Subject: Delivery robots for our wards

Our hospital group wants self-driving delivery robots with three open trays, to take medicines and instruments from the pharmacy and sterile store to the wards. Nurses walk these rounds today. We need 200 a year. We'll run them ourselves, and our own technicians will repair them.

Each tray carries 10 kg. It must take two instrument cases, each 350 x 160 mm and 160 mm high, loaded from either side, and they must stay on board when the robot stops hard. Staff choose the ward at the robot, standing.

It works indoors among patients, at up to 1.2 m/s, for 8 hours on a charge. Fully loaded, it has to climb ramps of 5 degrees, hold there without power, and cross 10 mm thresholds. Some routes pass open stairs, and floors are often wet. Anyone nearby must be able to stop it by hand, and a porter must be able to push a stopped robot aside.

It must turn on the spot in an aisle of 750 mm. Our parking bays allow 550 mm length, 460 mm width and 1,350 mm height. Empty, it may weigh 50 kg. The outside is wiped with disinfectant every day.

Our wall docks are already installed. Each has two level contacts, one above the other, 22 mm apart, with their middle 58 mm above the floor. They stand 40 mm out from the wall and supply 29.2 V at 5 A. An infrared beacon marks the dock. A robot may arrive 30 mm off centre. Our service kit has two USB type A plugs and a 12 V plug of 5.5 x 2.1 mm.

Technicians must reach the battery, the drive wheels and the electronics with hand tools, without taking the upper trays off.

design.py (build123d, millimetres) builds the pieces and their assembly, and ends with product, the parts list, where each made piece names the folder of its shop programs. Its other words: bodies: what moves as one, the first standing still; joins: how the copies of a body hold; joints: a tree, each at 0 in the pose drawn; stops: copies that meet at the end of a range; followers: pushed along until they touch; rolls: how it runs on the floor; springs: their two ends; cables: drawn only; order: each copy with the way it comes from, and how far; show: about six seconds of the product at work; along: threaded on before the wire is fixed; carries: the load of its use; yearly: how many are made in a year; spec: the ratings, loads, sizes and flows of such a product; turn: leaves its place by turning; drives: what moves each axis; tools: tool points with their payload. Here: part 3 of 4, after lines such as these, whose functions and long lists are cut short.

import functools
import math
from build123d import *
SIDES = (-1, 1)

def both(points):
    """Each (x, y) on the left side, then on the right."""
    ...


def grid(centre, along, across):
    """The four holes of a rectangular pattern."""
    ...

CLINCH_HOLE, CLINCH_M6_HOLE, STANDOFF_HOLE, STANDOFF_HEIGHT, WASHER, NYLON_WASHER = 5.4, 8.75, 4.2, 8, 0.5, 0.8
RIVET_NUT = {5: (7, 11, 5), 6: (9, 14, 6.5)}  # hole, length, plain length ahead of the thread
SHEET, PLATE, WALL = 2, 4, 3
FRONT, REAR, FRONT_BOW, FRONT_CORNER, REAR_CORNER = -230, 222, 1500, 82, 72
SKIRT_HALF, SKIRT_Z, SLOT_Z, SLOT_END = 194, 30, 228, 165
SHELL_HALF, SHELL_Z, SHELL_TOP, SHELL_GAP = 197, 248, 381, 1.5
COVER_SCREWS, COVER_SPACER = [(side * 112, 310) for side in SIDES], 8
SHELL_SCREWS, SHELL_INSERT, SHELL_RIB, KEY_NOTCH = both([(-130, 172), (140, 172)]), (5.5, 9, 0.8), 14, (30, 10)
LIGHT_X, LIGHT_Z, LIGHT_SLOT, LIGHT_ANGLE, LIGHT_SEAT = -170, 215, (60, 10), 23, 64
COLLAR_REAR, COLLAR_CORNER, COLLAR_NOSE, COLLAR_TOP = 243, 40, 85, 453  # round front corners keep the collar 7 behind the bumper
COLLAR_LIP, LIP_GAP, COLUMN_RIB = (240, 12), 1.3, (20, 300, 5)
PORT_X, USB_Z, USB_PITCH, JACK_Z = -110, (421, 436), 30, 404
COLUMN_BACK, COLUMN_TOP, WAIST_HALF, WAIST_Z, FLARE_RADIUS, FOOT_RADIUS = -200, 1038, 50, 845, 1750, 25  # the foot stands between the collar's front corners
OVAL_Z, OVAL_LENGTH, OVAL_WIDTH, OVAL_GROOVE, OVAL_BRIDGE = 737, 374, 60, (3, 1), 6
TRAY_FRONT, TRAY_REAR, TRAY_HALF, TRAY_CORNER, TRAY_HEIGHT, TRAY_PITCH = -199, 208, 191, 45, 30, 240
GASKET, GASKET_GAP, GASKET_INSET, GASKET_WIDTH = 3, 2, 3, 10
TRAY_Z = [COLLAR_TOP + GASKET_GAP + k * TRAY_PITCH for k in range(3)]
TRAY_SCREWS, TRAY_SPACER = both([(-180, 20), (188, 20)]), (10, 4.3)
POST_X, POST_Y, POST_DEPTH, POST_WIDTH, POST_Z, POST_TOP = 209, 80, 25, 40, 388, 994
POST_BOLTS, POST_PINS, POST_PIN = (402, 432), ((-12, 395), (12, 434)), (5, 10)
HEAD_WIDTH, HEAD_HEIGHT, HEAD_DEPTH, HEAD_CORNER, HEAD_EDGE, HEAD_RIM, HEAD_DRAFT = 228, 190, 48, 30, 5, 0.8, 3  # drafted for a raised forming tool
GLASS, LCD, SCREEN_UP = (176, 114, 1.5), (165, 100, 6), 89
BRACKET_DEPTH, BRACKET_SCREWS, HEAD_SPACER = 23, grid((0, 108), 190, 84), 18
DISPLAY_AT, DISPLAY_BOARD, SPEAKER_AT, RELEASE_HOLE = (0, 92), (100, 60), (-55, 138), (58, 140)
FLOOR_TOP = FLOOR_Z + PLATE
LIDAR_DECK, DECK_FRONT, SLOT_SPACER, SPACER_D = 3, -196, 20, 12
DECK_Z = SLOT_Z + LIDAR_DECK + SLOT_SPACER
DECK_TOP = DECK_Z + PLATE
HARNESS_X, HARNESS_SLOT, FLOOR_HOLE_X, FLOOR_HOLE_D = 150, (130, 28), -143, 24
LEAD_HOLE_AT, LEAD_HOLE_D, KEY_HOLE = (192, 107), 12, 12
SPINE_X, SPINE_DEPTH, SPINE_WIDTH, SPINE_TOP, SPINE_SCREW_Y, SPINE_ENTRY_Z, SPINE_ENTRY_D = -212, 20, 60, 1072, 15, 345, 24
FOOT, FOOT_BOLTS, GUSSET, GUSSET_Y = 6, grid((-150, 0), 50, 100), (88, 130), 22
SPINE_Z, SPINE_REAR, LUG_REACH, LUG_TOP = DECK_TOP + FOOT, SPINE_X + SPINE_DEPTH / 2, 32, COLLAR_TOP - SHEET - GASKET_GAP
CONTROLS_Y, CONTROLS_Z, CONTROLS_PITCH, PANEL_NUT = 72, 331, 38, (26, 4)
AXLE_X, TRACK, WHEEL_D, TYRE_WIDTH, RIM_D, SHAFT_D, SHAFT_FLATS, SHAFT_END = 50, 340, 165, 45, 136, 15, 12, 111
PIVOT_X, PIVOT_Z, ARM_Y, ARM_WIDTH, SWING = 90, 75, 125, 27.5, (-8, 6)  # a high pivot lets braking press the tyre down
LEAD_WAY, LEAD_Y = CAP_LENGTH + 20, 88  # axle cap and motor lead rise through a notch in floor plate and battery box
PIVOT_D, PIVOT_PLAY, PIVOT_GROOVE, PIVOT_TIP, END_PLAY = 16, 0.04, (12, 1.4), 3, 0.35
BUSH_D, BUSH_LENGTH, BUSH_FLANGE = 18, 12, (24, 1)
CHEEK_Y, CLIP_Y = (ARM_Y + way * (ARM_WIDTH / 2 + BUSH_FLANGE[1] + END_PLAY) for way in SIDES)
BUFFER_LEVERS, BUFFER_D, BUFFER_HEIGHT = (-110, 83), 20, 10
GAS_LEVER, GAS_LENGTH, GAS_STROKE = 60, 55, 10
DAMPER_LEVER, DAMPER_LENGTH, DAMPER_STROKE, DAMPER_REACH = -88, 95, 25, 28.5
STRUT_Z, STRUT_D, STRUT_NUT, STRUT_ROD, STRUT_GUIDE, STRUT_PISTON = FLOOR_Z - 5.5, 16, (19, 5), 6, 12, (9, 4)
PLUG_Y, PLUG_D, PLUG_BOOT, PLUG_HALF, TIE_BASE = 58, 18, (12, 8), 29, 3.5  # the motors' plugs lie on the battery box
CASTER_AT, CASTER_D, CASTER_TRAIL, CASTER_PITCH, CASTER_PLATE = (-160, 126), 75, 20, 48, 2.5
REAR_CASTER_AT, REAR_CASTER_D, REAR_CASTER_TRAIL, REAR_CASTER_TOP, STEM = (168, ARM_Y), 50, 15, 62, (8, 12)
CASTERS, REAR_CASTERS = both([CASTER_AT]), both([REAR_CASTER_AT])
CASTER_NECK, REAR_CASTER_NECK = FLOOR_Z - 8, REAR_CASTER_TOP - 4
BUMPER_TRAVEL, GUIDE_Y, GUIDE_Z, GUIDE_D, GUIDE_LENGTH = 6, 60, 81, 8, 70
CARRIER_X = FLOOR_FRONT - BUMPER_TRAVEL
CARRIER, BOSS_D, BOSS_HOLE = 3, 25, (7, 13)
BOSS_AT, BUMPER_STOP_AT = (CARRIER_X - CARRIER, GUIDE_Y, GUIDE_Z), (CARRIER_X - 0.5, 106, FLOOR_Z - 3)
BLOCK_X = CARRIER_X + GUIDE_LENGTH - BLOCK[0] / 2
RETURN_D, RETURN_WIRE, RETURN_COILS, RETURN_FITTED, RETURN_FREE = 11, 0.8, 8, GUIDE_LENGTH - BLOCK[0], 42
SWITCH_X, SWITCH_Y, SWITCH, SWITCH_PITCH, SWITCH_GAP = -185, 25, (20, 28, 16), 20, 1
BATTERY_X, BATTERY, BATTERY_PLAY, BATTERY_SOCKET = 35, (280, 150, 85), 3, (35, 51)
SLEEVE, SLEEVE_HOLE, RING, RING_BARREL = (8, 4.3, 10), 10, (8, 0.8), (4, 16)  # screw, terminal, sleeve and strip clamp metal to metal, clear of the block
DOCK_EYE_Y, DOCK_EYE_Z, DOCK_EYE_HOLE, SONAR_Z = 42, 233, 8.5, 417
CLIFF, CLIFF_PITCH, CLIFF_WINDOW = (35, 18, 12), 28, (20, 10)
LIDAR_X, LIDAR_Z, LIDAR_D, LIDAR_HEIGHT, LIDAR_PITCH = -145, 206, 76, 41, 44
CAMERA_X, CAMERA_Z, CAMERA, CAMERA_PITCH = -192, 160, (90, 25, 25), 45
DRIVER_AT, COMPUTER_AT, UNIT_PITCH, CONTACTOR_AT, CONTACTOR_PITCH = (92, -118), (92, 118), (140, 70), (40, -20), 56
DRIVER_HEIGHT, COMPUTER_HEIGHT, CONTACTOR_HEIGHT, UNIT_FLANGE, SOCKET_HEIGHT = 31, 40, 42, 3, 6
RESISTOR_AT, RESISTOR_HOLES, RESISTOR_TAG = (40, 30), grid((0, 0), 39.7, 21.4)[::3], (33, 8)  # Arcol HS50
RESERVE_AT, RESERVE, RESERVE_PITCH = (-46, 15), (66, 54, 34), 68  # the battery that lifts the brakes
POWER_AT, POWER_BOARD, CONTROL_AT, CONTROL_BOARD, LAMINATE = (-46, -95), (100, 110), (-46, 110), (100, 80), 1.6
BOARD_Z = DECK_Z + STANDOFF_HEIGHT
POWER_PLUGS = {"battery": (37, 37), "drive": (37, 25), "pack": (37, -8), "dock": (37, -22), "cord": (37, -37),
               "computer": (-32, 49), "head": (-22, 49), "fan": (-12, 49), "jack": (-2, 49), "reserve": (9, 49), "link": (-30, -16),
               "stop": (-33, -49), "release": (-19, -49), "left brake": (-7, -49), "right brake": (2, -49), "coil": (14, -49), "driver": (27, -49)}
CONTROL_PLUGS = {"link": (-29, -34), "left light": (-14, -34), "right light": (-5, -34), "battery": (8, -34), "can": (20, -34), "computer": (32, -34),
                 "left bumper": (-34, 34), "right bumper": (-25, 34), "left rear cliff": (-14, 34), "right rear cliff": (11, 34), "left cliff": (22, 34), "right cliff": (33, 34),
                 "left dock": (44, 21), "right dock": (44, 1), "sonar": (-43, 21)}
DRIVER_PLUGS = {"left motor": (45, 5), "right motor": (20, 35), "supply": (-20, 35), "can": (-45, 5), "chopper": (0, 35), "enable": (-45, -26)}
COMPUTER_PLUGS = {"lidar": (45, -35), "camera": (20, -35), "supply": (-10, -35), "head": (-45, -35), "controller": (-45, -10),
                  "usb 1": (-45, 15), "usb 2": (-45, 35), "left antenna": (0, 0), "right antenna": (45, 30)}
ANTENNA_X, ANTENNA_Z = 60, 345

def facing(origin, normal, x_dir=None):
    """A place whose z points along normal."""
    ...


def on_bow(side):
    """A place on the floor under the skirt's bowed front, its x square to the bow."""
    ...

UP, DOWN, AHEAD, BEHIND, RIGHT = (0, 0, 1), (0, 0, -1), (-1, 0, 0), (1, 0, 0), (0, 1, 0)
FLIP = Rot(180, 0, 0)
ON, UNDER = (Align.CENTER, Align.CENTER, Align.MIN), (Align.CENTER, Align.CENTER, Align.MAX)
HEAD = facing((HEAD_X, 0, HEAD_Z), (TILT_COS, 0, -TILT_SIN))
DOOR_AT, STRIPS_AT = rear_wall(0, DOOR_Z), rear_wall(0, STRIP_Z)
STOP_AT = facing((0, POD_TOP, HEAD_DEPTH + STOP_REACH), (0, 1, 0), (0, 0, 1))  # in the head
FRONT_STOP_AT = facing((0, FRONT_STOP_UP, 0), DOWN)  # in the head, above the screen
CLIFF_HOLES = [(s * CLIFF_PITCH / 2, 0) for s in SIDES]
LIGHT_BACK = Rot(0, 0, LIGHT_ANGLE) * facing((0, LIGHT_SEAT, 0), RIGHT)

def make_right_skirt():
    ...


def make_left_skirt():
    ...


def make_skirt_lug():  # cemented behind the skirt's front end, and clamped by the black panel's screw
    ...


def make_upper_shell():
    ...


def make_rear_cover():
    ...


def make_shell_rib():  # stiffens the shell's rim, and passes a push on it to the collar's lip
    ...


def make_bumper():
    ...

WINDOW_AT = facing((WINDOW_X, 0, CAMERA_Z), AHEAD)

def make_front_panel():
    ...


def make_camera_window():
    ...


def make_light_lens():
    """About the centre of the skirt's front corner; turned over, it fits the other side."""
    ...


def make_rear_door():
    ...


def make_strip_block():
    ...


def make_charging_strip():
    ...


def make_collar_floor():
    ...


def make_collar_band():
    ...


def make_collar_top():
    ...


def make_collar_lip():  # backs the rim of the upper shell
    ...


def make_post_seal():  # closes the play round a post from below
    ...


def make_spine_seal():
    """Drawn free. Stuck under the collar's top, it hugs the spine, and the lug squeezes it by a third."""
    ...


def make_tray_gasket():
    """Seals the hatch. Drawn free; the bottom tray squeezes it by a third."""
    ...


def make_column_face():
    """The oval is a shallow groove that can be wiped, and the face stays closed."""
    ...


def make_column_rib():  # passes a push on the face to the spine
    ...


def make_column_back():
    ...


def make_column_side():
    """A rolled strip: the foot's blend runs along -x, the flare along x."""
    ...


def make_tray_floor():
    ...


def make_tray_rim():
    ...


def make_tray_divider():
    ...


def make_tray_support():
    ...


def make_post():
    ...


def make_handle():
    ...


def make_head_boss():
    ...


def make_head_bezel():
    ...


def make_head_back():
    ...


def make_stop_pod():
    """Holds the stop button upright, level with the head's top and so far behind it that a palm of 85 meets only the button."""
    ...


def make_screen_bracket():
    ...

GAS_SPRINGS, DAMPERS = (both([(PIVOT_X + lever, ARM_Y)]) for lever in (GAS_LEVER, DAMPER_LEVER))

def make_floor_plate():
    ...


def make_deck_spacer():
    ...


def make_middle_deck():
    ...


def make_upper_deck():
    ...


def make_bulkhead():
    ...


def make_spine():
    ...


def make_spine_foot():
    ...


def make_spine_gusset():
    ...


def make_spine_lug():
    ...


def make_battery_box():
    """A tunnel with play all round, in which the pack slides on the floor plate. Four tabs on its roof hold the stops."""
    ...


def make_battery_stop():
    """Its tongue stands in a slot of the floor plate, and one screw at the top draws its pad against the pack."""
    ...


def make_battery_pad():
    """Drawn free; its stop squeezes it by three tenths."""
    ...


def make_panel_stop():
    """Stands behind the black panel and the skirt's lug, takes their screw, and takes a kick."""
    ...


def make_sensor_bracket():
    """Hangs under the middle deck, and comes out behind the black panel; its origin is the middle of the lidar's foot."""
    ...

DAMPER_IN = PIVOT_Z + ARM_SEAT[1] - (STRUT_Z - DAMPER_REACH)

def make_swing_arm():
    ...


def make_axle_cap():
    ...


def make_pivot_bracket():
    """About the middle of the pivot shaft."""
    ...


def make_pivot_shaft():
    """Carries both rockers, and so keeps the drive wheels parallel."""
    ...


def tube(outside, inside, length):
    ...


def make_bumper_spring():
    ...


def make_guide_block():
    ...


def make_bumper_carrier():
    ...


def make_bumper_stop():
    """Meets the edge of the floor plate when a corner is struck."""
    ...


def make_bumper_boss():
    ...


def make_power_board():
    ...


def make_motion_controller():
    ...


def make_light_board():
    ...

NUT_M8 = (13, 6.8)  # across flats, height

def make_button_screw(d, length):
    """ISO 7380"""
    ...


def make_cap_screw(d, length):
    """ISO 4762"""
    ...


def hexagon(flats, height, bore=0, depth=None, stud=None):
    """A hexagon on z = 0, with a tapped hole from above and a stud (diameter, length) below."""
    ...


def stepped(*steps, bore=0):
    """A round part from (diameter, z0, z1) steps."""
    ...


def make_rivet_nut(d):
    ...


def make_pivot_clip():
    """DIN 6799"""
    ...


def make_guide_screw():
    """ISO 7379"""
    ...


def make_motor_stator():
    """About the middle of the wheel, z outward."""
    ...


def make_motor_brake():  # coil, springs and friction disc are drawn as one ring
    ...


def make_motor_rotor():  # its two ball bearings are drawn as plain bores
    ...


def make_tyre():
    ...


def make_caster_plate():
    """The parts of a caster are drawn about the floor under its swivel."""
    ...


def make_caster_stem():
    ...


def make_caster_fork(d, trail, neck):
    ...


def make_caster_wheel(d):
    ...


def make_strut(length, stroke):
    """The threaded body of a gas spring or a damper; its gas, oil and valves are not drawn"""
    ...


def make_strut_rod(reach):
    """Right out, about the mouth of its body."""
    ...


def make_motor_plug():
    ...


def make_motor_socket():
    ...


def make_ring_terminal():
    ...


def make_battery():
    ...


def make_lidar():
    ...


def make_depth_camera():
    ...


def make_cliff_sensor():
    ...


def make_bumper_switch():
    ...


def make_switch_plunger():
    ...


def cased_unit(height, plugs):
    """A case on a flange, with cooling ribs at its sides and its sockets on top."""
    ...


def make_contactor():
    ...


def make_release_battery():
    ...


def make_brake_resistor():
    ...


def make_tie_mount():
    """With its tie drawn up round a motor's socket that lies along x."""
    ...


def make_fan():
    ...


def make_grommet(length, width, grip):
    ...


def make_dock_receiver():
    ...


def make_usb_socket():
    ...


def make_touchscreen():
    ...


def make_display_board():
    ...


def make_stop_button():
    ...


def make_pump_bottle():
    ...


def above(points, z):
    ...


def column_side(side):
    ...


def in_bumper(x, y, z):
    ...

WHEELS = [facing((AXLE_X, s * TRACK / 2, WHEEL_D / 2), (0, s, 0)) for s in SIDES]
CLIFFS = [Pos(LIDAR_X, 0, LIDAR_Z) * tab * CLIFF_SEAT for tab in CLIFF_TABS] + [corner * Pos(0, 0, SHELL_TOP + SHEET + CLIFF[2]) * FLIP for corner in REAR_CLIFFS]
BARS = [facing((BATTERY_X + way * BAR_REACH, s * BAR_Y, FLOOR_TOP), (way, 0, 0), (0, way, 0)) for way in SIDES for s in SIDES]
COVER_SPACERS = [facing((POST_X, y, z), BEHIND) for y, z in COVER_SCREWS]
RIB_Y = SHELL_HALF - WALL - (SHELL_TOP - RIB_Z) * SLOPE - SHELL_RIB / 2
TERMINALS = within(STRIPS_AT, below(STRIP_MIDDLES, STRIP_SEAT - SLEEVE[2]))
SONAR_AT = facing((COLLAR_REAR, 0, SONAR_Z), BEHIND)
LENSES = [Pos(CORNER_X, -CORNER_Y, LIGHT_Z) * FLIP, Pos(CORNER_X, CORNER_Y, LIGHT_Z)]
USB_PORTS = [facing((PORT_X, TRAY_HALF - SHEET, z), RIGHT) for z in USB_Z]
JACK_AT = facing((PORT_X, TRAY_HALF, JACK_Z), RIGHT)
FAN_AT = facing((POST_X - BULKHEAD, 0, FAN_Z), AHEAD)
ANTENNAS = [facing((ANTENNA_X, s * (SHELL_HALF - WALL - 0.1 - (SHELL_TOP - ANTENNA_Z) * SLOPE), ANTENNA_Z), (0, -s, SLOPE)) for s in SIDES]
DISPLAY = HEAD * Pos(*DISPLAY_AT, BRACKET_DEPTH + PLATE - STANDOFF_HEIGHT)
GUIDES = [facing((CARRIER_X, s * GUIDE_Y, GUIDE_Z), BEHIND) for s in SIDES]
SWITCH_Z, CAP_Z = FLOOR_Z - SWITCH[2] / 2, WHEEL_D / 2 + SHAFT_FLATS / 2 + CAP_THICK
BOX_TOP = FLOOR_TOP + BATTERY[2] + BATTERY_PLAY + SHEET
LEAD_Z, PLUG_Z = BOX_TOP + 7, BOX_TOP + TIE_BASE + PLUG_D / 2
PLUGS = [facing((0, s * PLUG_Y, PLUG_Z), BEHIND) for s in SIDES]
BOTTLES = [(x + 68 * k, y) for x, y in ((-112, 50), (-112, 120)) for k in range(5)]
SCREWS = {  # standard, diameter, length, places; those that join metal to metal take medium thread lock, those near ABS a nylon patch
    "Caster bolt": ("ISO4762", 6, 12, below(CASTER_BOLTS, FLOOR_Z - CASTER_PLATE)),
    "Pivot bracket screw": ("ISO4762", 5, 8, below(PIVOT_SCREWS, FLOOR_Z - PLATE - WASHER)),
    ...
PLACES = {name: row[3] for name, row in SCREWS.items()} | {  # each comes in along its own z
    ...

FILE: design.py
    "Tie mount": above(both([(PLUG_HALF + 12, PLUG_Y)]), BOX_TOP),
    "Spine grommet": [facing((SPINE_REAR, 0, SPINE_ENTRY_Z), BEHIND)],
    "Emergency stop button": [HEAD * STOP_AT, HEAD * FRONT_STOP_AT],
    "Antenna": ANTENNAS,
}


def copies(places, piece):
    return [place * piece for place in places]


def screws(name):
    standard, d, length, places = SCREWS[name]
    return copies(places, {"ISO4762": make_cap_screw, "ISO7380": make_button_screw}[standard](d, length))


if __name__ == "__main__":
    assembly = Compound(children=[
        Pos() * make_floor_plate(),  # Floor plate-1
        *copies(above(CASTERS, 0), make_caster_plate()),  # Caster plate
        *copies(above(CASTERS, 0), make_caster_fork(CASTER_D, CASTER_TRAIL, CASTER_NECK)),  # Caster fork
        *copies([facing((x + CASTER_TRAIL, y, CASTER_D / 2), RIGHT) for x, y in CASTERS], make_caster_wheel(CASTER_D)),  # Caster wheel
        *copies(above(REAR_CASTERS, 0), make_caster_stem()),  # Rear caster stem
        *copies(above(REAR_CASTERS, 0), make_caster_fork(REAR_CASTER_D, REAR_CASTER_TRAIL, REAR_CASTER_NECK)),  # Rear caster fork
        *copies([facing((x + REAR_CASTER_TRAIL, y, REAR_CASTER_D / 2), RIGHT) for x, y in REAR_CASTERS], make_caster_wheel(REAR_CASTER_D)),  # Rear caster wheel
        Pos(PIVOT_X, 0, PIVOT_Z) * make_pivot_bracket(),  # Pivot bracket-1
        facing((PIVOT_X, 0, PIVOT_Z), RIGHT) * make_pivot_shaft(),  # Pivot shaft-1
        *copies(above(both([(PIVOT_X, ARM_Y)]), PIVOT_Z), make_swing_arm()),  # Swing arm
        *copies(above(both([(AXLE_X, ARM_Y)]), CAP_Z), make_axle_cap()),  # Axle cap
        *copies(WHEELS, make_motor_stator()),  # Hub motor stator
        *copies(WHEELS, make_motor_brake()),  # Hub motor brake
        *copies(WHEELS, make_motor_rotor()),  # Hub motor rotor
        *copies(WHEELS, make_tyre()),  # Tyre
        *copies(PLACES["Pivot bush"], stepped((BUSH_D + 0.06, -BUSH_LENGTH, 0), (BUSH_FLANGE[0], 0, BUSH_FLANGE[1]), bore=PIVOT_D + 0.04)),  # Pivot bush
        *copies([facing((PIVOT_X, s * (CLIP_Y + 0.05), PIVOT_Z), (0, s, 0), UP) for s in SIDES], make_pivot_clip()),  # Pivot clip
        *copies(PLACES["Rubber buffer"], stepped((BUFFER_D, 0, BUFFER_HEIGHT), (6, -8, 0))),  # Rubber buffer
        *copies(above(GAS_SPRINGS, STRUT_Z), make_strut(GAS_LENGTH, GAS_STROKE)),  # Gas spring
        *copies(above(GAS_SPRINGS, STRUT_Z), make_strut_rod(GAS_STROKE)),  # Gas spring rod
        *copies(above(DAMPERS, STRUT_Z), make_strut(DAMPER_LENGTH, DAMPER_STROKE)),  # Damper
        *copies(above(DAMPERS, STRUT_Z + DAMPER_IN), make_strut_rod(DAMPER_REACH)),  # Damper rod
        *copies(PLACES["Strut nut"], hexagon(*STRUT_NUT, STRUT_D)),  # Strut nut
        *copies(PLACES["Lock nut"], hexagon(*NUT_M8, 8) + stepped((12, 0, 9.2), bore=8)),  # Lock nut
        *copies(PLACES["Deck spacer"], make_deck_spacer()),  # Deck spacer
        *copies(CLIFFS, make_cliff_sensor()),  # Cliff sensor
        Pos() * make_bumper(),  # Bumper-1
        *copies(in_bumper(*BOSS_AT), make_bumper_boss()),  # Bumper boss
        *copies(in_bumper(*BUMPER_STOP_AT), make_bumper_stop()),  # Bumper stop
        facing((CARRIER_X - CARRIER, 0, GUIDE_Z), BEHIND) * make_bumper_carrier(),  # Bumper carrier-1
        *copies(PLACES["Carrier insert"], stepped((7, -12, 0), bore=6)),  # Carrier insert
        *copies(GUIDES, make_guide_screw()),  # Guide screw
        *copies(GUIDES, make_bumper_spring()),  # Bumper spring
        *copies(PLACES["Guide block"], make_guide_block()),  # Guide block
        *copies(above(both([(SWITCH_X, SWITCH_Y)]), SWITCH_Z), make_bumper_switch()),  # Bumper switch
        *copies([facing((SWITCH_X, s * SWITCH_Y, SWITCH_Z), BEHIND) for s in SIDES], make_switch_plunger()),  # Switch plunger
        *copies([on_bow(s) * Pos(0, 0, FLOOR_TOP) for s in SIDES], make_panel_stop()),  # Panel stop
        *copies(PLACES["Floor grommet"], make_grommet(FLOOR_HOLE_D, FLOOR_HOLE_D, PLATE)),  # Floor grommet
        *copies(PLACES["Lead grommet"], make_grommet(LEAD_HOLE_D, LEAD_HOLE_D, PLATE)),  # Lead grommet
        Pos(BATTERY_X, 0, FLOOR_TOP) * make_battery(),  # Battery-1
        Pos(BATTERY_X, 0, FLOOR_TOP) * make_battery_box(),  # Battery box-1
        *copies(PLACES["Battery pad"], make_battery_pad()),  # Battery pad
        *copies(PLACES["Tie mount"], make_tie_mount()),  # Tie mount
        *copies(PLUGS, make_motor_plug()),  # Motor plug
        *copies(PLUGS, make_motor_socket()),  # Motor socket
        *copies(BARS, make_battery_stop()),  # Battery stop
        Pos() * make_left_skirt(),  # Left skirt-1
        Pos() * make_right_skirt(),  # Right skirt-1
        *copies(PLACES["Skirt lug"], make_skirt_lug()),  # Skirt lug
        *copies(LENSES, make_light_lens()),  # Light lens

        *copies([lens * LIGHT_BACK * Pos(0, 0, -LAMINATE) for lens in LENSES], make_light_board()),  # Light board
        DOOR_AT * make_rear_door(),  # Rear door-1
        *copies(PLACES["Strip block"], make_strip_block()),  # Strip block
        *copies(PLACES["Charging strip"], make_charging_strip()),  # Charging strip
        *copies(PLACES["Terminal sleeve"], tube(*SLEEVE)),  # Terminal sleeve
        *copies(TERMINALS, make_ring_terminal()),  # Ring terminal
        *copies(PLACES["Fuse holder"], stepped((22, -42, 0), (27, 0, 2), (19, 2, 9))),  # Fuse holder
        *copies(PLACES["Main switch"], stepped((22, -32, 0), (26, 0, 2), (17, 2, 4))),  # Main switch
        *copies(PLACES["Charge socket"], stepped((22, -32, 0), (27, 0, 2), (20, 2, 7))),  # Charge socket
        *copies(PLACES["Brake release switch"], stepped((22, -32, 0), (26, 0, 2), (15, 2, 6))),  # Brake release switch
        *copies(PLACES["Dock receiver"], make_dock_receiver()),  # Dock receiver
        SONAR_AT * stepped((22, -20, 0), (25, 0, 1.5)),  # Sonar-1
        *copies(PLACES["Panel nut"], hexagon(*PANEL_NUT, 22)),  # Panel nut
        Pos(0, 0, SLOT_Z) * make_middle_deck(),  # Middle deck-1
        Pos(LIDAR_X, 0, LIDAR_Z) * make_sensor_bracket(),  # Sensor bracket-1
        Pos(LIDAR_X, 0, LIDAR_Z) * make_lidar(),  # Lidar-1
        facing((CAMERA_X, 0, CAMERA_Z), AHEAD) * make_depth_camera(),  # Depth camera-1
        Pos() * make_front_panel(),  # Front panel-1
        WINDOW_AT * make_camera_window(),  # Camera window-1
        *copies(PLACES["Slot spacer"], hexagon(SPACER_D, SLOT_SPACER, 6, 14, stud=(6, 12))),  # Slot spacer
        *copies(PLACES["Deck grommet"], make_grommet(*HARNESS_SLOT, PLATE)),  # Deck grommet
        Pos(0, 0, DECK_Z) * make_upper_deck(),  # Upper deck-1
        Pos() * make_upper_shell(),  # Upper shell-1
        *copies(PLACES["Shell rib"], make_shell_rib()),  # Shell rib
        *copies(PLACES["Shell insert"], stepped((SHELL_INSERT[0], -WALL, 0), (SHELL_INSERT[1], 0, SHELL_INSERT[2]), bore=4)),  # Shell insert
        Pos() * make_rear_cover(),  # Rear cover-1
        *copies(COVER_SPACERS, hexagon(7, COVER_SPACER, 4, 6, stud=(4, 6))),  # Cover spacer
        Pos(*DRIVER_AT, DECK_TOP) * cased_unit(DRIVER_HEIGHT, DRIVER_PLUGS),  # Servo driver-1
        Pos(*COMPUTER_AT, DECK_TOP) * cased_unit(COMPUTER_HEIGHT, COMPUTER_PLUGS),  # Navigation computer-1
        Pos(*CONTACTOR_AT, DECK_TOP) * make_contactor(),  # Contactor-1
        Pos(*RESISTOR_AT, DECK_TOP) * make_brake_resistor(),  # Brake resistor-1
        Pos(*RESERVE_AT, DECK_TOP) * make_release_battery(),  # Release battery-1
        Pos(*POWER_AT, BOARD_Z) * make_power_board(),  # Power board-1
        Pos(*CONTROL_AT, BOARD_Z) * make_motion_controller(),  # Motion controller-1
        *copies(ANTENNAS, Box(80, 20, 1, align=ON)),  # Antenna
        Pos(POST_X, 0, DECK_TOP) * make_bulkhead(),  # Bulkhead-1
        FAN_AT * make_fan(),  # Fan-1
        Pos(0, 0, DECK_TOP) * make_spine_foot(),  # Spine foot-1
        Pos(SPINE_X, 0, SPINE_Z) * make_spine(),  # Spine-1
        *copies([facing((SPINE_REAR, s * GUSSET_Y, SPINE_Z), (0, -1, 0)) for s in SIDES], make_spine_gusset()),  # Spine gusset
        Pos(SPINE_REAR, 0, LUG_TOP - PLATE) * make_spine_lug(),  # Spine lug-1
        Pos(0, 0, COLLAR_TOP - SHEET - GASKET) * make_spine_seal(),  # Spine seal-1
        *copies(PLACES["Spine grommet"], make_grommet(SPINE_ENTRY_D, SPINE_ENTRY_D, SHEET)),  # Spine grommet
        *copies(above(both([(POST_X + POST_DEPTH / 2, POST_Y)]), POST_Z), make_post()),  # Post
        *copies(PLACES["Post pin"], stepped((POST_PIN[0], -POST_PIN[1], 0), bore=3)),  # Post pin
        *copies(PLACES["Post seal"], make_post_seal()),  # Post seal
        Pos(POST_X + POST_DEPTH / 2, 0, POST_TOP) * make_handle(),  # Handle-1
        Pos(0, 0, SHELL_TOP) * make_collar_floor(),  # Collar floor-1
        Pos(0, 0, SHELL_TOP + SHEET) * make_collar_band(),  # Collar band-1
        Pos(0, 0, COLLAR_TOP - SHEET) * make_collar_top(),  # Collar top-1
        *copies([facing((0, s * (RIB_Y - SHELL_RIB / 2 - LIP_GAP), SHELL_TOP - COLLAR_LIP[1] / 2), (0, -s, 0)) for s in SIDES], make_collar_lip()),  # Collar lip
        *copies(USB_PORTS, make_usb_socket()),  # USB socket
        JACK_AT * stepped((6.5, -13, -8), (8, -8, 0), (10, 0, 2), bore=5.6),  # Service jack-1
        JACK_AT * Pos(0, 0, -SHEET) * FLIP * hexagon(13, 4, 8),  # Jack nut-1
        facing((FRONT, 0, COLLAR_TOP), BEHIND) * make_column_face(),  # Column face-1
        facing((FRONT + SHEET, 0, OVAL_Z), BEHIND) * make_column_rib(),  # Column rib-1
        *copies([column_side(s) for s in SIDES], make_column_side()),  # Column side
        facing((COLUMN_BACK - SHEET, 0, COLLAR_TOP), BEHIND) * make_column_back(),  # Column back-1
        Pos(0, 0, COLLAR_TOP) * make_tray_gasket(),  # Tray gasket-1
        *copies(PLACES["Tray spacer"], tube(*TRAY_SPACER, GASKET_GAP)),  # Tray spacer
        *copies([Pos(0, 0, z) for z in TRAY_Z[1:]], make_tray_support()),  # Tray support
        *copies([Pos(0, 0, z) for z in TRAY_Z], make_tray_floor()),  # Tray floor
        *copies([Pos(0, 0, z + SHEET) for z in TRAY_Z], make_tray_rim()),  # Tray rim
        *copies([facing(((TRAY_FRONT + TRAY_REAR) / 2, 0, z + (TRAY_HEIGHT + SHEET) / 2), RIGHT) for z in TRAY_Z], make_tray_divider()),  # Tray divider
        HEAD * make_head_bezel(),  # Head bezel-1
        *copies(PLACES["Head boss"], make_head_boss()),  # Head boss
        HEAD * Pos(0, SCREEN_UP) * make_touchscreen(),  # Touchscreen-1
        HEAD * make_screen_bracket(),  # Screen bracket-1
        *copies(PLACES["Head spacer"], hexagon(7, HEAD_SPACER, 4, 9, stud=(4, 8))),  # Head spacer
        DISPLAY * make_display_board(),  # Display board-1
        HEAD * Pos(0, 0, HEAD_DEPTH - WALL) * make_head_back(),  # Head back-1
        HEAD * Pos(*SPEAKER_AT, HEAD_DEPTH - WALL) * stepped((36, -4, 0), (22, -14, -4)),  # Speaker-1
        HEAD * make_stop_pod(),  # Stop pod-1
        *copies(PLACES["Emergency stop button"], make_stop_button()),  # Emergency stop button
        *copies(PLACES["Insert"], stepped((5, -6, 0), bore=4)),  # Insert
        *copies(PLACES["Clinch nut"], stepped((CLINCH_HOLE, -0.9, 0), (7.9, 0, 2), bore=4)),  # Clinch nut
        *copies(PLACES["Clinch nut M6"], stepped((CLINCH_M6_HOLE, -0.9, 0), (11, 0, 4), bore=6)),  # Clinch nut M6
        *copies(PLACES["Spring washer M4"], tube(9, 4.3, WASHER)),  # Spring washer M4
        *copies(PLACES["Spring washer M5"], tube(10, 5.3, WASHER)),  # Spring washer M5
        *copies(PLACES["Tray washer"], tube(9, 4.3, NYLON_WASHER)),  # Tray washer
        *copies(PLACES["Panel washer"], tube(9, 4.3, WASHER)),  # Panel washer
        *copies(PLACES["Standoff"], tube(STANDOFF_HOLE, 3, STANDOFF_HEIGHT)),  # Standoff
        *copies(PLACES["Rivet nut M5"], make_rivet_nut(5)),  # Rivet nut M5
        *copies(PLACES["Rivet nut M6"], make_rivet_nut(6)),  # Rivet nut M6
        *screws("Caster bolt"),  # Caster bolt
        *screws("Pivot bracket screw"),  # Pivot bracket screw
        *screws("Spacer screw"),  # Spacer screw
        *screws("Axle screw"),  # Axle screw
        *screws("Cliff sensor screw"),  # Cliff sensor screw
        *screws("Switch screw"),  # Switch screw
        *screws("Guide block screw"),  # Guide block screw
        *screws("Panel stop screw"),  # Panel stop screw
        *screws("Battery box screw"),  # Battery box screw
        *screws("Battery stop screw"),  # Battery stop screw
        *screws("Skirt screw"),  # Skirt screw
        *screws("Strip screw"),  # Strip screw
        *screws("Terminal screw"),  # Terminal screw
        *screws("Strip block screw"),  # Strip block screw
        *screws("Cover screw"),  # Cover screw
        *screws("Door screw"),  # Door screw
        *screws("Lidar screw"),  # Lidar screw
        *screws("Camera screw"),  # Camera screw
        *screws("Middle deck screw"),  # Middle deck screw
        *screws("Panel screw"),  # Panel screw
        *screws("Shell screw"),  # Shell screw
        *screws("Spine bolt"),  # Spine bolt
        *screws("Upper deck screw"),  # Upper deck screw
        *screws("Bulkhead screw"),  # Bulkhead screw
        *screws("Unit screw"),  # Unit screw
        *screws("Resistor screw"),  # Resistor screw
        *screws("Board screw"),  # Board screw
        *screws("Fan screw"),  # Fan screw
        *screws("Post bolt"),  # Post bolt
        *screws("Port screw"),  # Port screw
        *screws("Column screw"),  # Column screw
        *screws("Support screw"),  # Support screw
        *screws("Tray screw"),  # Tray screw
        *screws("Bottom tray screw"),  # Bottom tray screw
        *screws("Handle screw"),  # Handle screw
        *screws("Neck screw"),  # Neck screw
        *screws("Head screw"),  # Head screw
        *screws("Pod screw"),  # Pod screw
        *copies([Pos(x, y, TRAY_Z[2] + SHEET) * Rot(0, 0, 150) for x, y in BOTTLES], make_pump_bottle()),  # Pump bottle
    ])


# The product


def made(material, finish, *names):
    return {name: {"folder": name.lower().replace(" ", "_"), "material": material, "finish": finish} for name in names}


def unit(bought, material, finish, grams, *threads):
    return {"bought": bought, "material": material, "finish": finish, "grams": grams, "threads": [t for some in threads for t in some]}


def thread(male, d, z0, z1, points=((0, 0),)):
    pitch = {3: 0.5, 4: 0.7, 5: 0.8, 6: 1, 8: 1.25, 16: 1.5, 22: 1}[d]
    return [{"male": male, "d": d, "pitch": pitch, "from": [x, y, z0], "to": [x, y, z1]} for x, y in points]


def named(piece, *numbers):
    return [f"{piece}-{k}" for k in numbers or range(1, len(PLACES[piece]) + 1)]


def put(copy, way=UP, travel=60):
    return {"put": [copy] if isinstance(copy, str) else copy, "from": list(way), "travel": travel}


def z_of(place, sign=1):
    return tuple(Plane(place).z_dir * sign)


def fit(piece, *numbers, travel=35, sign=1):
    """Steps that bring copies in along their own axes; those that point one way go in together."""
    ways = {}
    for copy in named(piece, *numbers):
        way = z_of(PLACES[piece][int(copy.rpartition("-")[2]) - 1], sign)
        ways.setdefault(tuple(round(v, 6) for v in way), []).append(copy)
    return [put(some, way, travel) for way, some in ways.items()]


def group(name, first, *steps):
    return {"group": name, "steps": [{"put": [first]}, *steps]}


def joined(how, host, others):
    return [[other, host, how] for other in others]


def spot(frame, *point):
    return (frame * Pos(*point)).position


def cable(d, *corners, first="frame", finish="black rubber"):
    """A cable along straight runs, with a bend of a little over three diameters at each corner."""
    points = [Vector(c) for c in corners]
    ways = [(b - a).normalized() for a, b in zip(points, points[1:])]
    through = [(points[0], ways[0])]
    for corner, before, after in zip(points[1:], ways, ways[1:]):
        setback = 3.3 * d * math.tan(math.radians(before.get_angle(after)) / 2)
        through += [(corner - before * setback, before), (corner + after * setback, after)]
    through.append((points[-1], ways[-1]))
    return {"d": d, "finish": finish, "through": [[first if k < 3 else "frame", list(p), list(w)] for k, (p, w) in enumerate(through)]}


def sockets(centre, plugs, z):
    return {name: Vector(centre[0] + x, centre[1] + y, z) for name, (x, y) in plugs.items()}


def drop(z, socket):
    """Across at height z, and down into a socket."""
    return (socket.X, socket.Y, z), socket


def riser(lane, low, high, socket, row=0):
    """Up through the grommets in its own row and lane, and over to a socket."""
    return (HARNESS_X + row, lane, low), (HARNESS_X + row, lane, high), *drop(high, socket)


def jumper(d, start, z, end, **looks):
    return cable(d, *drop(z, start)[::-1], *drop(z, end), **looks)


def up_spine(socket, lane):
    """From a socket on the upper deck up the inside of the spine."""
    z = SPINE_ENTRY_Z + 0.75 * lane
    return socket, (socket.X, socket.Y, z), (-110, lane, z), (SPINE_X - 2, lane, z), (SPINE_X - 2, lane, SPINE_TOP + 8)


POWER = sockets(POWER_AT, POWER_PLUGS, BOARD_Z + LAMINATE)
CONTROL = sockets(CONTROL_AT, CONTROL_PLUGS, BOARD_Z + LAMINATE)
DRIVER = sockets(DRIVER_AT, DRIVER_PLUGS, DECK_TOP + DRIVER_HEIGHT + SOCKET_HEIGHT)
COMPUTER = sockets(COMPUTER_AT, COMPUTER_PLUGS, DECK_TOP + COMPUTER_HEIGHT + SOCKET_HEIGHT)
CONTACTOR = sockets(CONTACTOR_AT, {"in": (-12, -9), "out": (12, -9), "coil": (-12, 11)}, DECK_TOP + CONTACTOR_HEIGHT)
RESISTOR = sockets(RESISTOR_AT, {"plus": (-RESISTOR_TAG[0], 0), "minus": (RESISTOR_TAG[0], 0)}, DECK_TOP + RESISTOR_TAG[1])
HANDS = list(zip((1, 2), SIDES, ("left", "right")))
CORNERS = [(f"{end} {hand}", on, f"{piece} fork-{k}", f"{piece} wheel-{k}", Vector(*places[k - 1], neck - 8), Vector(*places[k - 1], d / 2) + Vector(trail, 0))
           for k, _, hand in HANDS for end, on, piece, places, d, trail, neck in (
               ("front", "frame", "Caster", CASTERS, CASTER_D, CASTER_TRAIL, CASTER_NECK),
               ("rear", f"{hand} arm", "Rear caster", REAR_CASTERS, REAR_CASTER_D, REAR_CASTER_TRAIL, REAR_CASTER_NECK))]
STRUTS = {"Gas spring": (GAS_SPRINGS, [0, GAS_STROKE]), "Damper": (DAMPERS, [-DAMPER_IN, DAMPER_STROKE - DAMPER_IN])}
SKIRTS = ["Left skirt-1", "Right skirt-1"]
LOOM_Z, RED = 208, {"finish": "red rubber"}


def side_cables(k, s, hand):
    """Motor, brake, light, cliff sensors, bumper switch, dock receiver and antenna of one side; one USB socket and one charging strip."""
    light, plug, cliff, rear_cliff, eye = LENSES[k - 1] * LIGHT_BACK, PLUGS[k - 1], CLIFFS[k - 1], CLIFFS[k + 1], PLACES["Dock receiver"][k - 1]
    hole, over, lane = Vector(*LEAD_HOLE_AT) + Vector(0, -2 * s), LIGHT_Z - 2 * s, (-56, -12)[k - 1]
    barrel = TERMINALS[k - 1] * Pos(RING_BARREL[1], 0, RING_BARREL[0] / 2)
    return [
        cable(6, (AXLE_X, s * SHAFT_END, WHEEL_D / 2), (AXLE_X, s * LEAD_Y, WHEEL_D / 2), (AXLE_X + 5, s * (LEAD_Y + 7), 150),
              (-35, s * (LEAD_Y + 13), PLUG_Z), spot(plug, 0, 0, -22), spot(plug, 0, 0, 0), first=f"{hand} arm"),
        cable(6, spot(plug, 0, 0, 2 * PLUG_HALF), spot(plug, 0, 0, 2 * PLUG_HALF + 14), (110, lane, PLUG_Z), *riser(lane, PLUG_Z, 322 + 8 * k, DRIVER[f"{hand} motor"], -7)),
        cable(3, *drop(315 - 4 * k, DRIVER[f"{hand} motor"] + Vector(-6, 0))[::-1], (10, -138, 315 - 4 * k), (-30, -138, 315 - 4 * k), *drop(315 - 4 * k, POWER[f"{hand} brake"])),
        cable(3, spot(light, 0, 0, -LAMINATE), spot(light, 0, 0, -35), (-80, s * 135, LIGHT_Z), (100, s * 36, LIGHT_Z), *riser(s * 36, LIGHT_Z, 360 + 4 * k, CONTROL[f"{hand} light"])),
        cable(3, spot(cliff, -s * CLIFF[0] / 2, 0, 6), spot(cliff, -s * 30, 0, 6), (-105, s * 46, 196), (-60, s * 30, LOOM_Z), *riser(s * 30, LOOM_Z, 320 + 4 * k, CONTROL[f"{hand} cliff"])),
        cable(3, spot(rear_cliff, 0, 0, 0), spot(rear_cliff, 0, 0, -12 - 4 * k), (180, s * 140, 407 + 4 * k), *drop(407 + 4 * k, CONTROL[f"{hand} rear cliff"])),
        cable(3, (SWITCH_X + SWITCH[0] / 2, s * SWITCH_Y, SWITCH_Z - 4), (-165, s * SWITCH_Y, SWITCH_Z - 4), (FLOOR_HOLE_X, s * 3, SWITCH_Z - 4), (FLOOR_HOLE_X, s * 3, 115),
              (-112, s * SWITCH_Y, 150), (-112, s * SWITCH_Y, 196), (-80, s * SWITCH_Y, 196), (-60, s * SWITCH_Y, LOOM_Z), *riser(s * SWITCH_Y, LOOM_Z, 368 + 3 * k, CONTROL[f"{hand} bumper"])),
        cable(3, spot(eye, 0, 5, -12), *riser(s * 56, DOCK_EYE_Z + 5, 384 + 4 * k, CONTROL[f"{hand} dock"], 8)),
        cable(1.5, spot(ANTENNAS[k - 1], 0, 0, 1), (ANTENNA_X, s * 170, ANTENNA_Z + 11), *drop(ANTENNA_Z + 11, COMPUTER[f"{hand} antenna"])),
        cable(4, spot(USB_PORTS[k - 1], 0, 0, -26), spot(USB_PORTS[k - 1], 0, 0, -55), *drop(USB_Z[k - 1], COMPUTER[f"usb {k}"])),
        cable(3, spot(barrel, 0, 0, 0), spot(barrel, 8, 0, 0), spot(barrel, 30, 0, 20), hole + Vector(0, 0, 70 + 4 * k), hole + Vector(0, 0, over),
              (HARNESS_X + 2 * s, hole.Y, over), *riser(52, over, 374 + 4 * k, POWER["dock"] + Vector(2.5 * s, 0), 2 * s)),
    ]


def from_bulkhead(d, place, high, socket, **looks):
    """From the outer side of a switch or socket, up, across, and down into a socket."""
    side = math.copysign(1, place.position.Y)
    knee = spot(place, side * 30, 0, -28)
    return cable(d, spot(place, side * 11, 0, -28), knee, *drop(high, knee)[:1], *drop(high, socket), **looks)


def battery_lead(side, lane, row=0):
    """A loop that is unplugged through the doorway, and up through the grommets."""
    x, y, z = BATTERY_X + BATTERY[0] / 2 + 8, side * BATTERY_SOCKET[0], FLOOR_TOP + BATTERY_SOCKET[1]
    return (x, y, z), (x + 25, y, z), (x + 25, y, LEAD_Z + 2), (HARNESS_X + row, lane, LEAD_Z + 2)


WHITE, ALUMINIUM, STEEL = "#f1f2ef paint", "aluminium 5052-H32", "mild steel S235"
HUB_MOTOR = "6.5 inch brushless hub servo motor 24 V 150 W, 5 Nm rated, 12 Nm peak, with Hall sensors, 4096 count encoder, spring-applied brake 6 Nm (24 V 6 W), sealed 6202 bearings and tyre"
CASTER = "twin-wheel swivel castor 75 mm with ball bearings and plate 60 x 60, 95 high, 60 kg"
REAR_CASTER = "twin-wheel swivel castor 50 mm with ball bearings and stem M8 x 12, 62 high, 40 kg"
PLUNGER_SWITCH = "plunger switch, normally closed, spring return, 6 mm stroke, 24 V 1 A"
GAS_SPRING = "gas spring plunger M16 x 1.5, 10 mm stroke, 110 N preload, 190 N at full stroke"
DAMPER = "hydraulic damper M16 x 1.5, 25 mm stroke, 8 N s/mm inward with relief at 400 N, 10 N spring return"
MOTOR_PLUG = "keyed screw-lock inline connector, 3 pins of 30 A and 12 signal pins"
PANEL_THREAD = thread(True, 22, 0, -14)
SCREW_FINISH = {name: {"finish": finish} for finish, names in ((WHITE, ("Tray screw", "Bottom tray screw")), ("zinc steel", ("Skirt screw", "Port screw"))) for name in names}
INTO_HEAD, OUT_OF_HEAD = z_of(HEAD), z_of(HEAD, -1)

product = {
    "name": "Hospital delivery robot with three trays",
    "yearly": 200,
    "pieces": {
        **made("ABS", "#f1f2ef plastic", "Left skirt", "Right skirt", "Skirt lug", "Upper shell", "Shell rib", "Rear cover", "Bumper", "Rear door",
               "Head bezel", "Head boss", "Bumper boss", "Bumper stop"),
        **made("ABS", "#15151a plastic", "Front panel"),
        **made("PA12", WHITE, "Handle", "Stop pod"),
        **made("acrylic", "#15151a plastic", "Camera window"),  # infrared-pass grade
        **made("resin", "#c9d8ff plastic", "Light lens"),  # translucent, diffusing
        **made("acetal (POM)", "black plastic", "Strip block", "Guide block"),
        **made("brass C260", "nickel", "Charging strip"),
        **made(ALUMINIUM, WHITE, "Collar floor", "Collar band", "Collar top", "Collar lip", "Column face", "Column rib", "Column side", "Column back",
               "Tray floor", "Tray rim", "Tray divider", "Tray support", "Head back"),
        **made(ALUMINIUM, "black paint", "Middle deck", "Sensor bracket"),
        **made("aluminium 6063-T6", WHITE, "Post"),
        **made("aluminium 6061-T6", "aluminium", "Swing arm"),
        **made(STEEL, "black paint", "Floor plate", "Upper deck", "Spine", "Spine foot", "Spine gusset", "Spine lug"),
        **made(STEEL, "zinc steel", "Bulkhead", "Battery box", "Battery stop", "Screen bracket", "Axle cap", "Pivot bracket", "Bumper carrier", "Panel stop"),
        **made("free-cutting steel 11SMnPb30", "zinc steel", "Deck spacer"),
        **made("stainless steel 303", "stainless steel", "Pivot shaft"),
        **made("spring steel", "blackened steel", "Bumper spring"),
        **made("foam", "black rubber", "Battery pad", "Tray gasket", "Post seal", "Spine seal"),  # soft closed-cell EPDM, 30 kPa at a third
        **made("FR4", "green plastic", "Power board", "Motion controller", "Light board"),
        "Hub motor stator": unit(HUB_MOTOR, "steel", "steel", 1500),
        "Hub motor brake": unit(HUB_MOTOR, "steel", "zinc steel", 350),
        "Hub motor rotor": unit(HUB_MOTOR, "aluminium", "dark grey paint", 1100),
        "Tyre": unit(HUB_MOTOR, "rubber", "black rubber", 350),
        "Caster plate": unit(CASTER, "steel", "zinc steel", 120),
        "Caster fork": unit(CASTER, "zinc", "dark grey paint", 210),
        "Caster wheel": unit(CASTER, "PA6", "grey plastic", 120),
        "Rear caster stem": unit(REAR_CASTER, "steel", "zinc steel", 25, thread(True, STEM[0], REAR_CASTER_TOP, REAR_CASTER_TOP + STEM[1])),
        "Rear caster fork": unit(REAR_CASTER, "zinc", "dark grey paint", 135),
        "Rear caster wheel": unit(REAR_CASTER, "PA6", "grey plastic", 60),
        "Pivot bush": unit("flanged polymer plain bearing GFM-1618-12", "PA6-GF30", "dark grey plastic", 1.2),
        "Rubber buffer": unit("rubber buffer 20 x 10 with M6 stud", "rubber", "black rubber", 9, thread(True, 6, 0, -8)),
        "Gas spring": unit(GAS_SPRING, "steel", "blackened steel", 55, thread(True, STRUT_D, 0, GAS_LENGTH)),
        "Gas spring rod": unit(GAS_SPRING, "steel", "chrome", 7),
        "Damper": unit(DAMPER, "steel", "blackened steel", 105, thread(True, STRUT_D, 0, DAMPER_LENGTH)),
        "Damper rod": unit(DAMPER, "steel", "chrome", 11),
        "Strut nut": unit("thin lock nut M16 x 1.5, 19 across flats", "steel", "zinc steel", 5, thread(False, STRUT_D, 0, STRUT_NUT[1])),
        "Motor plug": unit(MOTOR_PLUG, "PA6", "black plastic", 14),
        "Motor socket": unit(MOTOR_PLUG, "PA6", "black plastic", 14),
        "Terminal sleeve": unit("tinned brass spacer sleeve 8 x 4.3 x 10", "brass", "nickel", 3),
        "Ring terminal": unit("tinned crimp ring terminal M4, DIN 46234, for 1.5 mm2", "copper", "nickel", 1),
        "Shell insert": unit("flanged knurled heat-set insert M4 for 3 mm sheet", "brass", "brass", 0.7, thread(False, 4, SHELL_INSERT[2], -WALL)),
        "Cover spacer": unit("hexagon spacer M4 x 8, male-female, steel", "steel", "zinc steel", 2.7, thread(True, 4, 0, -6), thread(False, 4, COVER_SPACER, COVER_SPACER - 6)),
        "Post pin": unit("slotted spring pin ISO 8752 5 x 10", "spring steel", "blackened steel", 1),
        "Tray spacer": unit("spacer ring 10 x 4.3 x 2", "aluminium", "aluminium", 0.4),
        "Guide screw": unit("shoulder screw ISO 7379 8 x 70, M6", "steel", "blackened steel", 35, thread(True, 6, 0, -11)),
        "Slot spacer": unit("hexagon spacer M6 x 20, male-female, steel", "steel", "blackened steel", 19, thread(True, 6, 0, -12), thread(False, 6, SLOT_SPACER, SLOT_SPACER - 14)),
        "Head spacer": unit("hexagon spacer M4 x 18, male-female, brass", "brass", "nickel", 6, thread(True, 4, 0, -8), thread(False, 4, HEAD_SPACER, HEAD_SPACER - 9)),
        "Bumper switch": unit(PLUNGER_SWITCH, "PBT-GF30", "black plastic", 12),
        "Switch plunger": unit(PLUNGER_SWITCH, "acetal (POM)", "red plastic", 1),
        "Cliff sensor": unit("time-of-flight distance sensor, 2 degree beam, 2 m, 100 Hz, analogue output, 5 V 0.3 W", "ABS", "black plastic", 6, thread(False, 3, 0, CLIFF[2], CLIFF_HOLES)),
        "Sonar": unit("sealed ultrasonic distance sensor 22 mm, 2 m, pulse output, 5 V 0.1 W", "ABS", "#f1f2ef plastic", 12, PANEL_THREAD),
        "Battery": unit("LiFePO4 battery pack 25.6 V 24 Ah with BMS protection, thermistor, charge counter on CAN and pull handle", "ABS", "#2a6fc0 plastic", 6500),
        "Fuse holder": unit("panel fuse holder 22 mm with fuse 30 A 32 V", "PBT-GF30", "black plastic", 25, PANEL_THREAD),
        "Main switch": unit("latching power switch 22 mm, 30 A 32 V", "stainless steel", "stainless steel", 35, PANEL_THREAD),
        "Charge socket": unit("keyed charge socket 22 mm, 10 A 32 V", "zinc", "nickel", 30, PANEL_THREAD),
        "Brake release switch": unit("momentary push button switch 22 mm, spring return, 1 NC and 1 NO contact, 32 V 3 A", "PBT-GF30", "yellow plastic", 25, PANEL_THREAD),
        "Emergency stop button": unit("emergency stop button 22 mm, latching, 2 NC contacts 24 V 3 A", "PBT-GF30", "red plastic", 30, PANEL_THREAD),
        "Panel nut": unit("panel nut M22 x 1", "brass", "nickel", 7, thread(False, 22, 0, 4)),
        "Dock receiver": unit("infrared dock receiver module 5 V, with plug-in lead", "ABS", "black plastic", 5),
        "Lidar": unit("2D lidar 905 nm, 25 m, 5 V 2 W", "PC", "black plastic", 190, thread(False, 3, 0, 7, grid((0, 0), LIDAR_PITCH, LIDAR_PITCH))),
        "Depth camera": unit("infrared depth camera, USB, 5 V 2 W", "aluminium", "dark grey paint", 75, thread(False, 3, 0, 7, [(s * CAMERA_PITCH / 2, 0) for s in SIDES])),
        "Servo driver": unit("two-channel hub servo driver 24 V, 15 A rated and 30 A peak a channel, CAN", "aluminium", "black paint", 450),
        "Navigation computer": unit("fanless navigation computer 12 V 15 W with Wi-Fi and 4G", "aluminium", "aluminium", 750),
        "Contactor": unit("DC contactor 50 A with mirror contact, coil 24 V 2 W", "PBT-GF30", "black plastic", 130),
        "Brake resistor": unit("aluminium-housed resistor HS50, 10 ohm 50 W", "aluminium", "aluminium", 32),
        "Release battery": unit("LiFePO4 battery pack 25.6 V 0.6 Ah with BMS protection, in a case with two lugs", "ABS", "#2a6fc0 plastic", 190),
        "Fan": unit("fan 60 x 15, 12 V 1 W", "PBT-GF30", "black plastic", 35),
        "Antenna": unit("self-adhesive flexible antenna 80 x 20", "PET", "black plastic", 3),
        "Deck grommet": unit("oval grommet 130 x 28", "rubber", "black rubber", 5),
        "Floor grommet": unit("grommet 24 for 4 mm plate", "rubber", "black rubber", 1),
        "Lead grommet": unit("grommet 12 for 3 to 4 mm plate", "rubber", "black rubber", 0.5),
        "Tie mount": unit("self-adhesive mount 19 x 19 with cable tie", "PA6", "black plastic", 1),
        "Spine grommet": unit("grommet 24", "rubber", "black rubber", 1),
        "USB socket": unit("panel USB type A socket with lead", "PVC", "black plastic", 12, thread(False, 3, 0, -8, [(s * USB_PITCH / 2, 0) for s in SIDES])),
        "Touchscreen": unit("7 inch touchscreen display 1024 x 600, 5 V 2.5 W", "glass", "#101418 plastic", 230),
        "Display board": unit("Android display computer module 100 x 60, 12 V 4 W", "FR4", "green plastic", 70),
        "Speaker": unit("speaker 36 mm, 4 ohm 3 W", "steel", "black paint", 25),
        "Pump bottle": unit("pump bottle 300 ml", "PET", "#dcd8e8 plastic", 330),
        **{f"Rivet nut M{d}": unit(f"knurled blind rivet nut M{d}, flush head", "steel", "zinc steel", {5: 1.4, 6: 3.4}[d], thread(False, d, -plain, -length)) for d, (_, length, plain) in RIVET_NUT.items()},
        **{name: {"bought": size} for name, size in {
            "Pivot clip": "DIN6799 12", "Lock nut": "ISO7040 M8", "Carrier insert": "INSERT M6x12",
            "Insert": "INSERT M4x6", "Clinch nut": "CLINCH M4", "Clinch nut M6": "CLINCH M6", "Spring washer M4": "DIN137 M4", "Spring washer M5": "DIN137 M5",
            "Standoff": "STANDOFF M3x8", "Service jack": "JACK 5.5x2.1", "Jack nut": "ISO4035 M8x1"}.items()},
        **{name: {"bought": f"{standard} M{d}x{length}"} | SCREW_FINISH.get(name, {}) for name, (standard, d, length, _) in SCREWS.items()},
        "Tray washer": {"bought": "NYLON M4", "finish": "#f1f2ef plastic"},
        "Panel washer": {"bought": "DIN137 M4", "finish": "blackened steel"},
    },
    "bodies": {
        "frame": ["Floor plate-1"],
        # Each axle cap's two screws clamp the flats of its motor's shaft; no join is listed for this
        **{f"{hand} arm": [f"{piece}-{k}" for piece in ("Swing arm", "Axle cap", "Hub motor stator", "Hub motor brake", "Rear caster stem")]
           + named("Axle screw", k, k + 2) + named("Pivot bush", 2 * k - 1, 2 * k) for k, _, hand in HANDS},
        **{f"{hand} wheel": [f"Hub motor rotor-{k}", f"Tyre-{k}"] for k, _, hand in HANDS},
        **{f"{corner} fork": [fork] for corner, _, fork, *_ in CORNERS},
        **{f"{corner} caster": [wheel] for corner, _, _, wheel, *_ in CORNERS},
        "bumper": ["Bumper-1", "Bumper carrier-1", *named("Bumper boss", 1, 2), *named("Bumper stop", 1, 2), *named("Carrier insert"), *named("Guide screw")],
        **{f"{hand} plunger": [f"Switch plunger-{k}"] for k, _, hand in HANDS},
        **{f"{hand} {strut.lower()}": [f"{strut} rod-{k}"] for k, _, hand in HANDS for strut in STRUTS},
    },
    "joins": [
        *joined("weld", "Spine-1", ["Spine foot-1", "Spine lug-1", *named("Spine gusset", 1, 2)]),  # MIG
        *joined("weld", "Spine foot-1", named("Spine gusset", 1, 2)),
        *joined("weld", "Collar band-1", ["Collar floor-1", "Collar top-1"]),  # TIG
        *joined("weld", "Collar floor-1", named("Collar lip", 1, 2)),
        ["Column rib-1", "Column face-1", "weld"],
        *joined("weld", "Collar top-1", ["Column face-1", "Column back-1", *named("Column side", 1, 2)]),  # all round, and dressed
        *[j for k in (1, 2) for j in joined("weld", f"Column side-{k}", ["Column face-1", "Column back-1"])],
        *[j for k in (1, 2, 3) for j in joined("weld", f"Tray floor-{k}", [f"Tray rim-{k}", f"Tray divider-{k}"])],
        *[j for k in (1, 2) for j in joined("press", f"Swing arm-{k}", named("Pivot bush", 2 * k - 1, 2 * k))],
        *[[f"Carrier insert-{k}", f"Bumper boss-{k}", "press"] for k in (1, 2)],  # all inserts are knurled and melted in
        *joined("press", "Handle-1", named("Insert", 1, 2)),
        *[[f"Insert-{k + 2}", f"Head boss-{k}", "press"] for k in (1, 2, 3, 4)],
        *joined("press", "Stop pod-1", named("Insert", 7, 8)),
        *joined("press", "Middle deck-1", named("Clinch nut", 1, 2, 3, 4)),
        *joined("press", "Battery box-1", named("Clinch nut", 13, 14, 15, 16)),

        *joined("press", "Bulkhead-1", named("Post pin")),
        *[j for k in (1, 2) for j in joined("press", f"Tray support-{k}", named("Clinch nut", *range(4 * k + 1, 4 * k + 5)))],
        *joined("press", "Upper deck-1", named("Standoff", *range(1, 9)) + named("Clinch nut M6", 9, 10)),
        *joined("press", "Floor plate-1", named("Clinch nut M6", *range(1, 9))),
        *joined("press", "Screen bracket-1", named("Standoff", 9, 10, 11, 12)),
        *joined("crimp", "Spine-1", named("Rivet nut M5", *range(1, 9))),
        *[j for k in (1, 2) for j in joined("crimp", f"Post-{k}", named("Rivet nut M5", 8 + k, 10 + k) + named("Rivet nut M6", k, k + 2))],
        *[j for k, skirt in enumerate(SKIRTS, 1) for j in joined("crimp", skirt, named("Rivet nut M5", 11 + 2 * k, 12 + 2 * k))],
        *joined("press", "Upper shell-1", named("Shell insert")),
        *[[f"Motor socket-{k}", f"Tie mount-{k}", "tie"] for k in (1, 2)],
        ["Deck grommet-1", "Middle deck-1", "press"],  # each grommet snaps in behind a second lip, which is not drawn
        ["Deck grommet-2", "Upper deck-1", "press"],
        ["Floor grommet-1", "Floor plate-1", "press"],
        ["Lead grommet-1", "Floor plate-1", "press"],
        ["Lead grommet-2", "Head back-1", "press"],
        ["Spine grommet-1", "Spine-1", "press"],
        *joined("glue", "Bumper-1", named("Bumper boss", 1, 2) + named("Bumper stop", 1, 2)),  # solvent cement
        *joined("glue", "Head bezel-1", named("Head boss")),
        *joined("glue", "Upper shell-1", named("Shell rib")),
        *joined("glue", "Battery box-1", named("Tie mount")),  # self-adhesive, like all foam
        *[[f"Battery pad-{k}", f"Battery stop-{k}", "glue"] for k in (1, 2, 3, 4)],
        ["Battery-1", "Floor plate-1", "rests"],  # shut in by its box, with the stops' pads squeezed against both ends
        *joined("glue", "Collar top-1", ["Tray gasket-1", "Spine seal-1", *named("Post seal")]),
        ["Camera window-1", "Front panel-1", "glue"],
        *[j for k, skirt in enumerate(SKIRTS, 1) for j in joined("glue", skirt, [f"Skirt lug-{k}", f"Dock receiver-{k}"])],
        ["Touchscreen-1", "Head bezel-1", "glue"],  # acrylic foam tape
        ["Speaker-1", "Head back-1", "glue"],
        *[j for k in (1, 2) for j in joined("glue", f"Light lens-{k}", [SKIRTS[k - 1], f"Light board-{k}"])],  # neutral silicone, which peels off for a change
        *joined("glue", "Upper shell-1", named("Antenna")),
        *joined("rests", "Tray floor-3", named("Pump bottle", *range(1, len(BOTTLES) + 1))),
    ],
    "joints": [
        *[{"name": f"{hand} suspension", "type": "hinge", "on": "frame", "moves": f"{hand} arm", "at": [PIVOT_X, s * ARM_Y, PIVOT_Z], "axis": [0, -1, 0],
           "range": list(SWING)} for _, s, hand in HANDS],
        *[{"name": f"{hand} wheel", "type": "hinge", "on": f"{hand} arm", "moves": f"{hand} wheel", "at": [AXLE_X, s * TRACK / 2, WHEEL_D / 2], "axis": [0, -1, 0]}
          for _, s, hand in HANDS],
        *[{"name": f"{corner} swivel", "type": "hinge", "on": on, "moves": f"{corner} fork", "at": list(swivel), "axis": UP} for corner, on, _, _, swivel, _ in CORNERS],
        *[{"name": f"{corner} caster", "type": "hinge", "on": f"{corner} fork", "moves": f"{corner} caster", "at": list(axle), "axis": [0, -1, 0]} for corner, *_, axle in CORNERS],
        # Struck at a corner, the bumper also swings up to 2 degrees in its slots
        {"name": "bumper", "type": "slide", "on": "frame", "moves": "bumper", "at": [BLOCK_X, GUIDE_Y, GUIDE_Z], "axis": BEHIND, "range": [0, BUMPER_TRAVEL]},
        *[{"name": f"{hand} plunger", "type": "slide", "on": "frame", "moves": f"{hand} plunger", "at": [SWITCH_X, s * SWITCH_Y, SWITCH_Z], "axis": BEHIND,
           "range": [0, BUMPER_TRAVEL]} for _, s, hand in HANDS],
        *[{"name": f"{hand} {strut.lower()}", "type": "slide", "on": "frame", "moves": f"{hand} {strut.lower()}", "at": [*places[k - 1], STRUT_Z + STRUT_GUIDE / 2], "axis": UP,
           "range": travel} for k, _, hand in HANDS for strut, (places, travel) in STRUTS.items()],
    ],
    "stops": [
        *[{"joint": f"{hand} suspension", "at": at, "between": [f"Swing arm-{k}", f"Rubber buffer-{k + n}"]} for k, _, hand in HANDS for at, n in zip(SWING, (0, 2))],
        {"joint": "bumper", "at": 0, "between": ["Guide screw-1", "Guide block-1"]},
        {"joint": "bumper", "at": BUMPER_TRAVEL, "between": ["Bumper carrier-1", "Floor plate-1"]},
    ],
    # The switches' own springs, which are not drawn, return the plungers
    "followers": [{"joint": f"{hand} plunger", "between": [f"Switch plunger-{k}", "Bumper carrier-1"], "toward": -1} for k, _, hand in HANDS]
                 + [{"joint": f"{hand} {strut.lower()}", "between": [f"{strut} rod-{k}", f"Swing arm-{k}"], "toward": -1} for k, _, hand in HANDS for strut in STRUTS],
    "springs": [
        *[{"copy": f"Bumper spring-{k}", "from": ["bumper", [CARRIER_X, s * GUIDE_Y, GUIDE_Z]], "to": ["frame", [CARRIER_X + RETURN_FITTED, s * GUIDE_Y, GUIDE_Z]]} for k, s, _ in HANDS],
    ],
    "rolls": {"along": AHEAD, "wheels": [[f"{hand} wheel", f"Tyre-{k}"] for k, _, hand in HANDS] + [[f"{corner} caster", wheel] for corner, _, _, wheel, *_ in CORNERS]},
    "drives": [{"joint": f"{hand} wheel", "by": [f"Hub motor stator-{k}", f"Hub motor rotor-{k}"], "rated": 5, "peak": 12, "speed": 834, "brake": True} for k, _, hand in HANDS],
    "tools": [{"on": f"Tray floor-{k}", "at": [0, 0, z + SHEET], "payload_kg": 10} for k, z in enumerate(TRAY_Z, 1)],
    "carries": [{"on": [f"Tray floor-{k}"], "newtons": 100} for k in (1, 2, 3)],
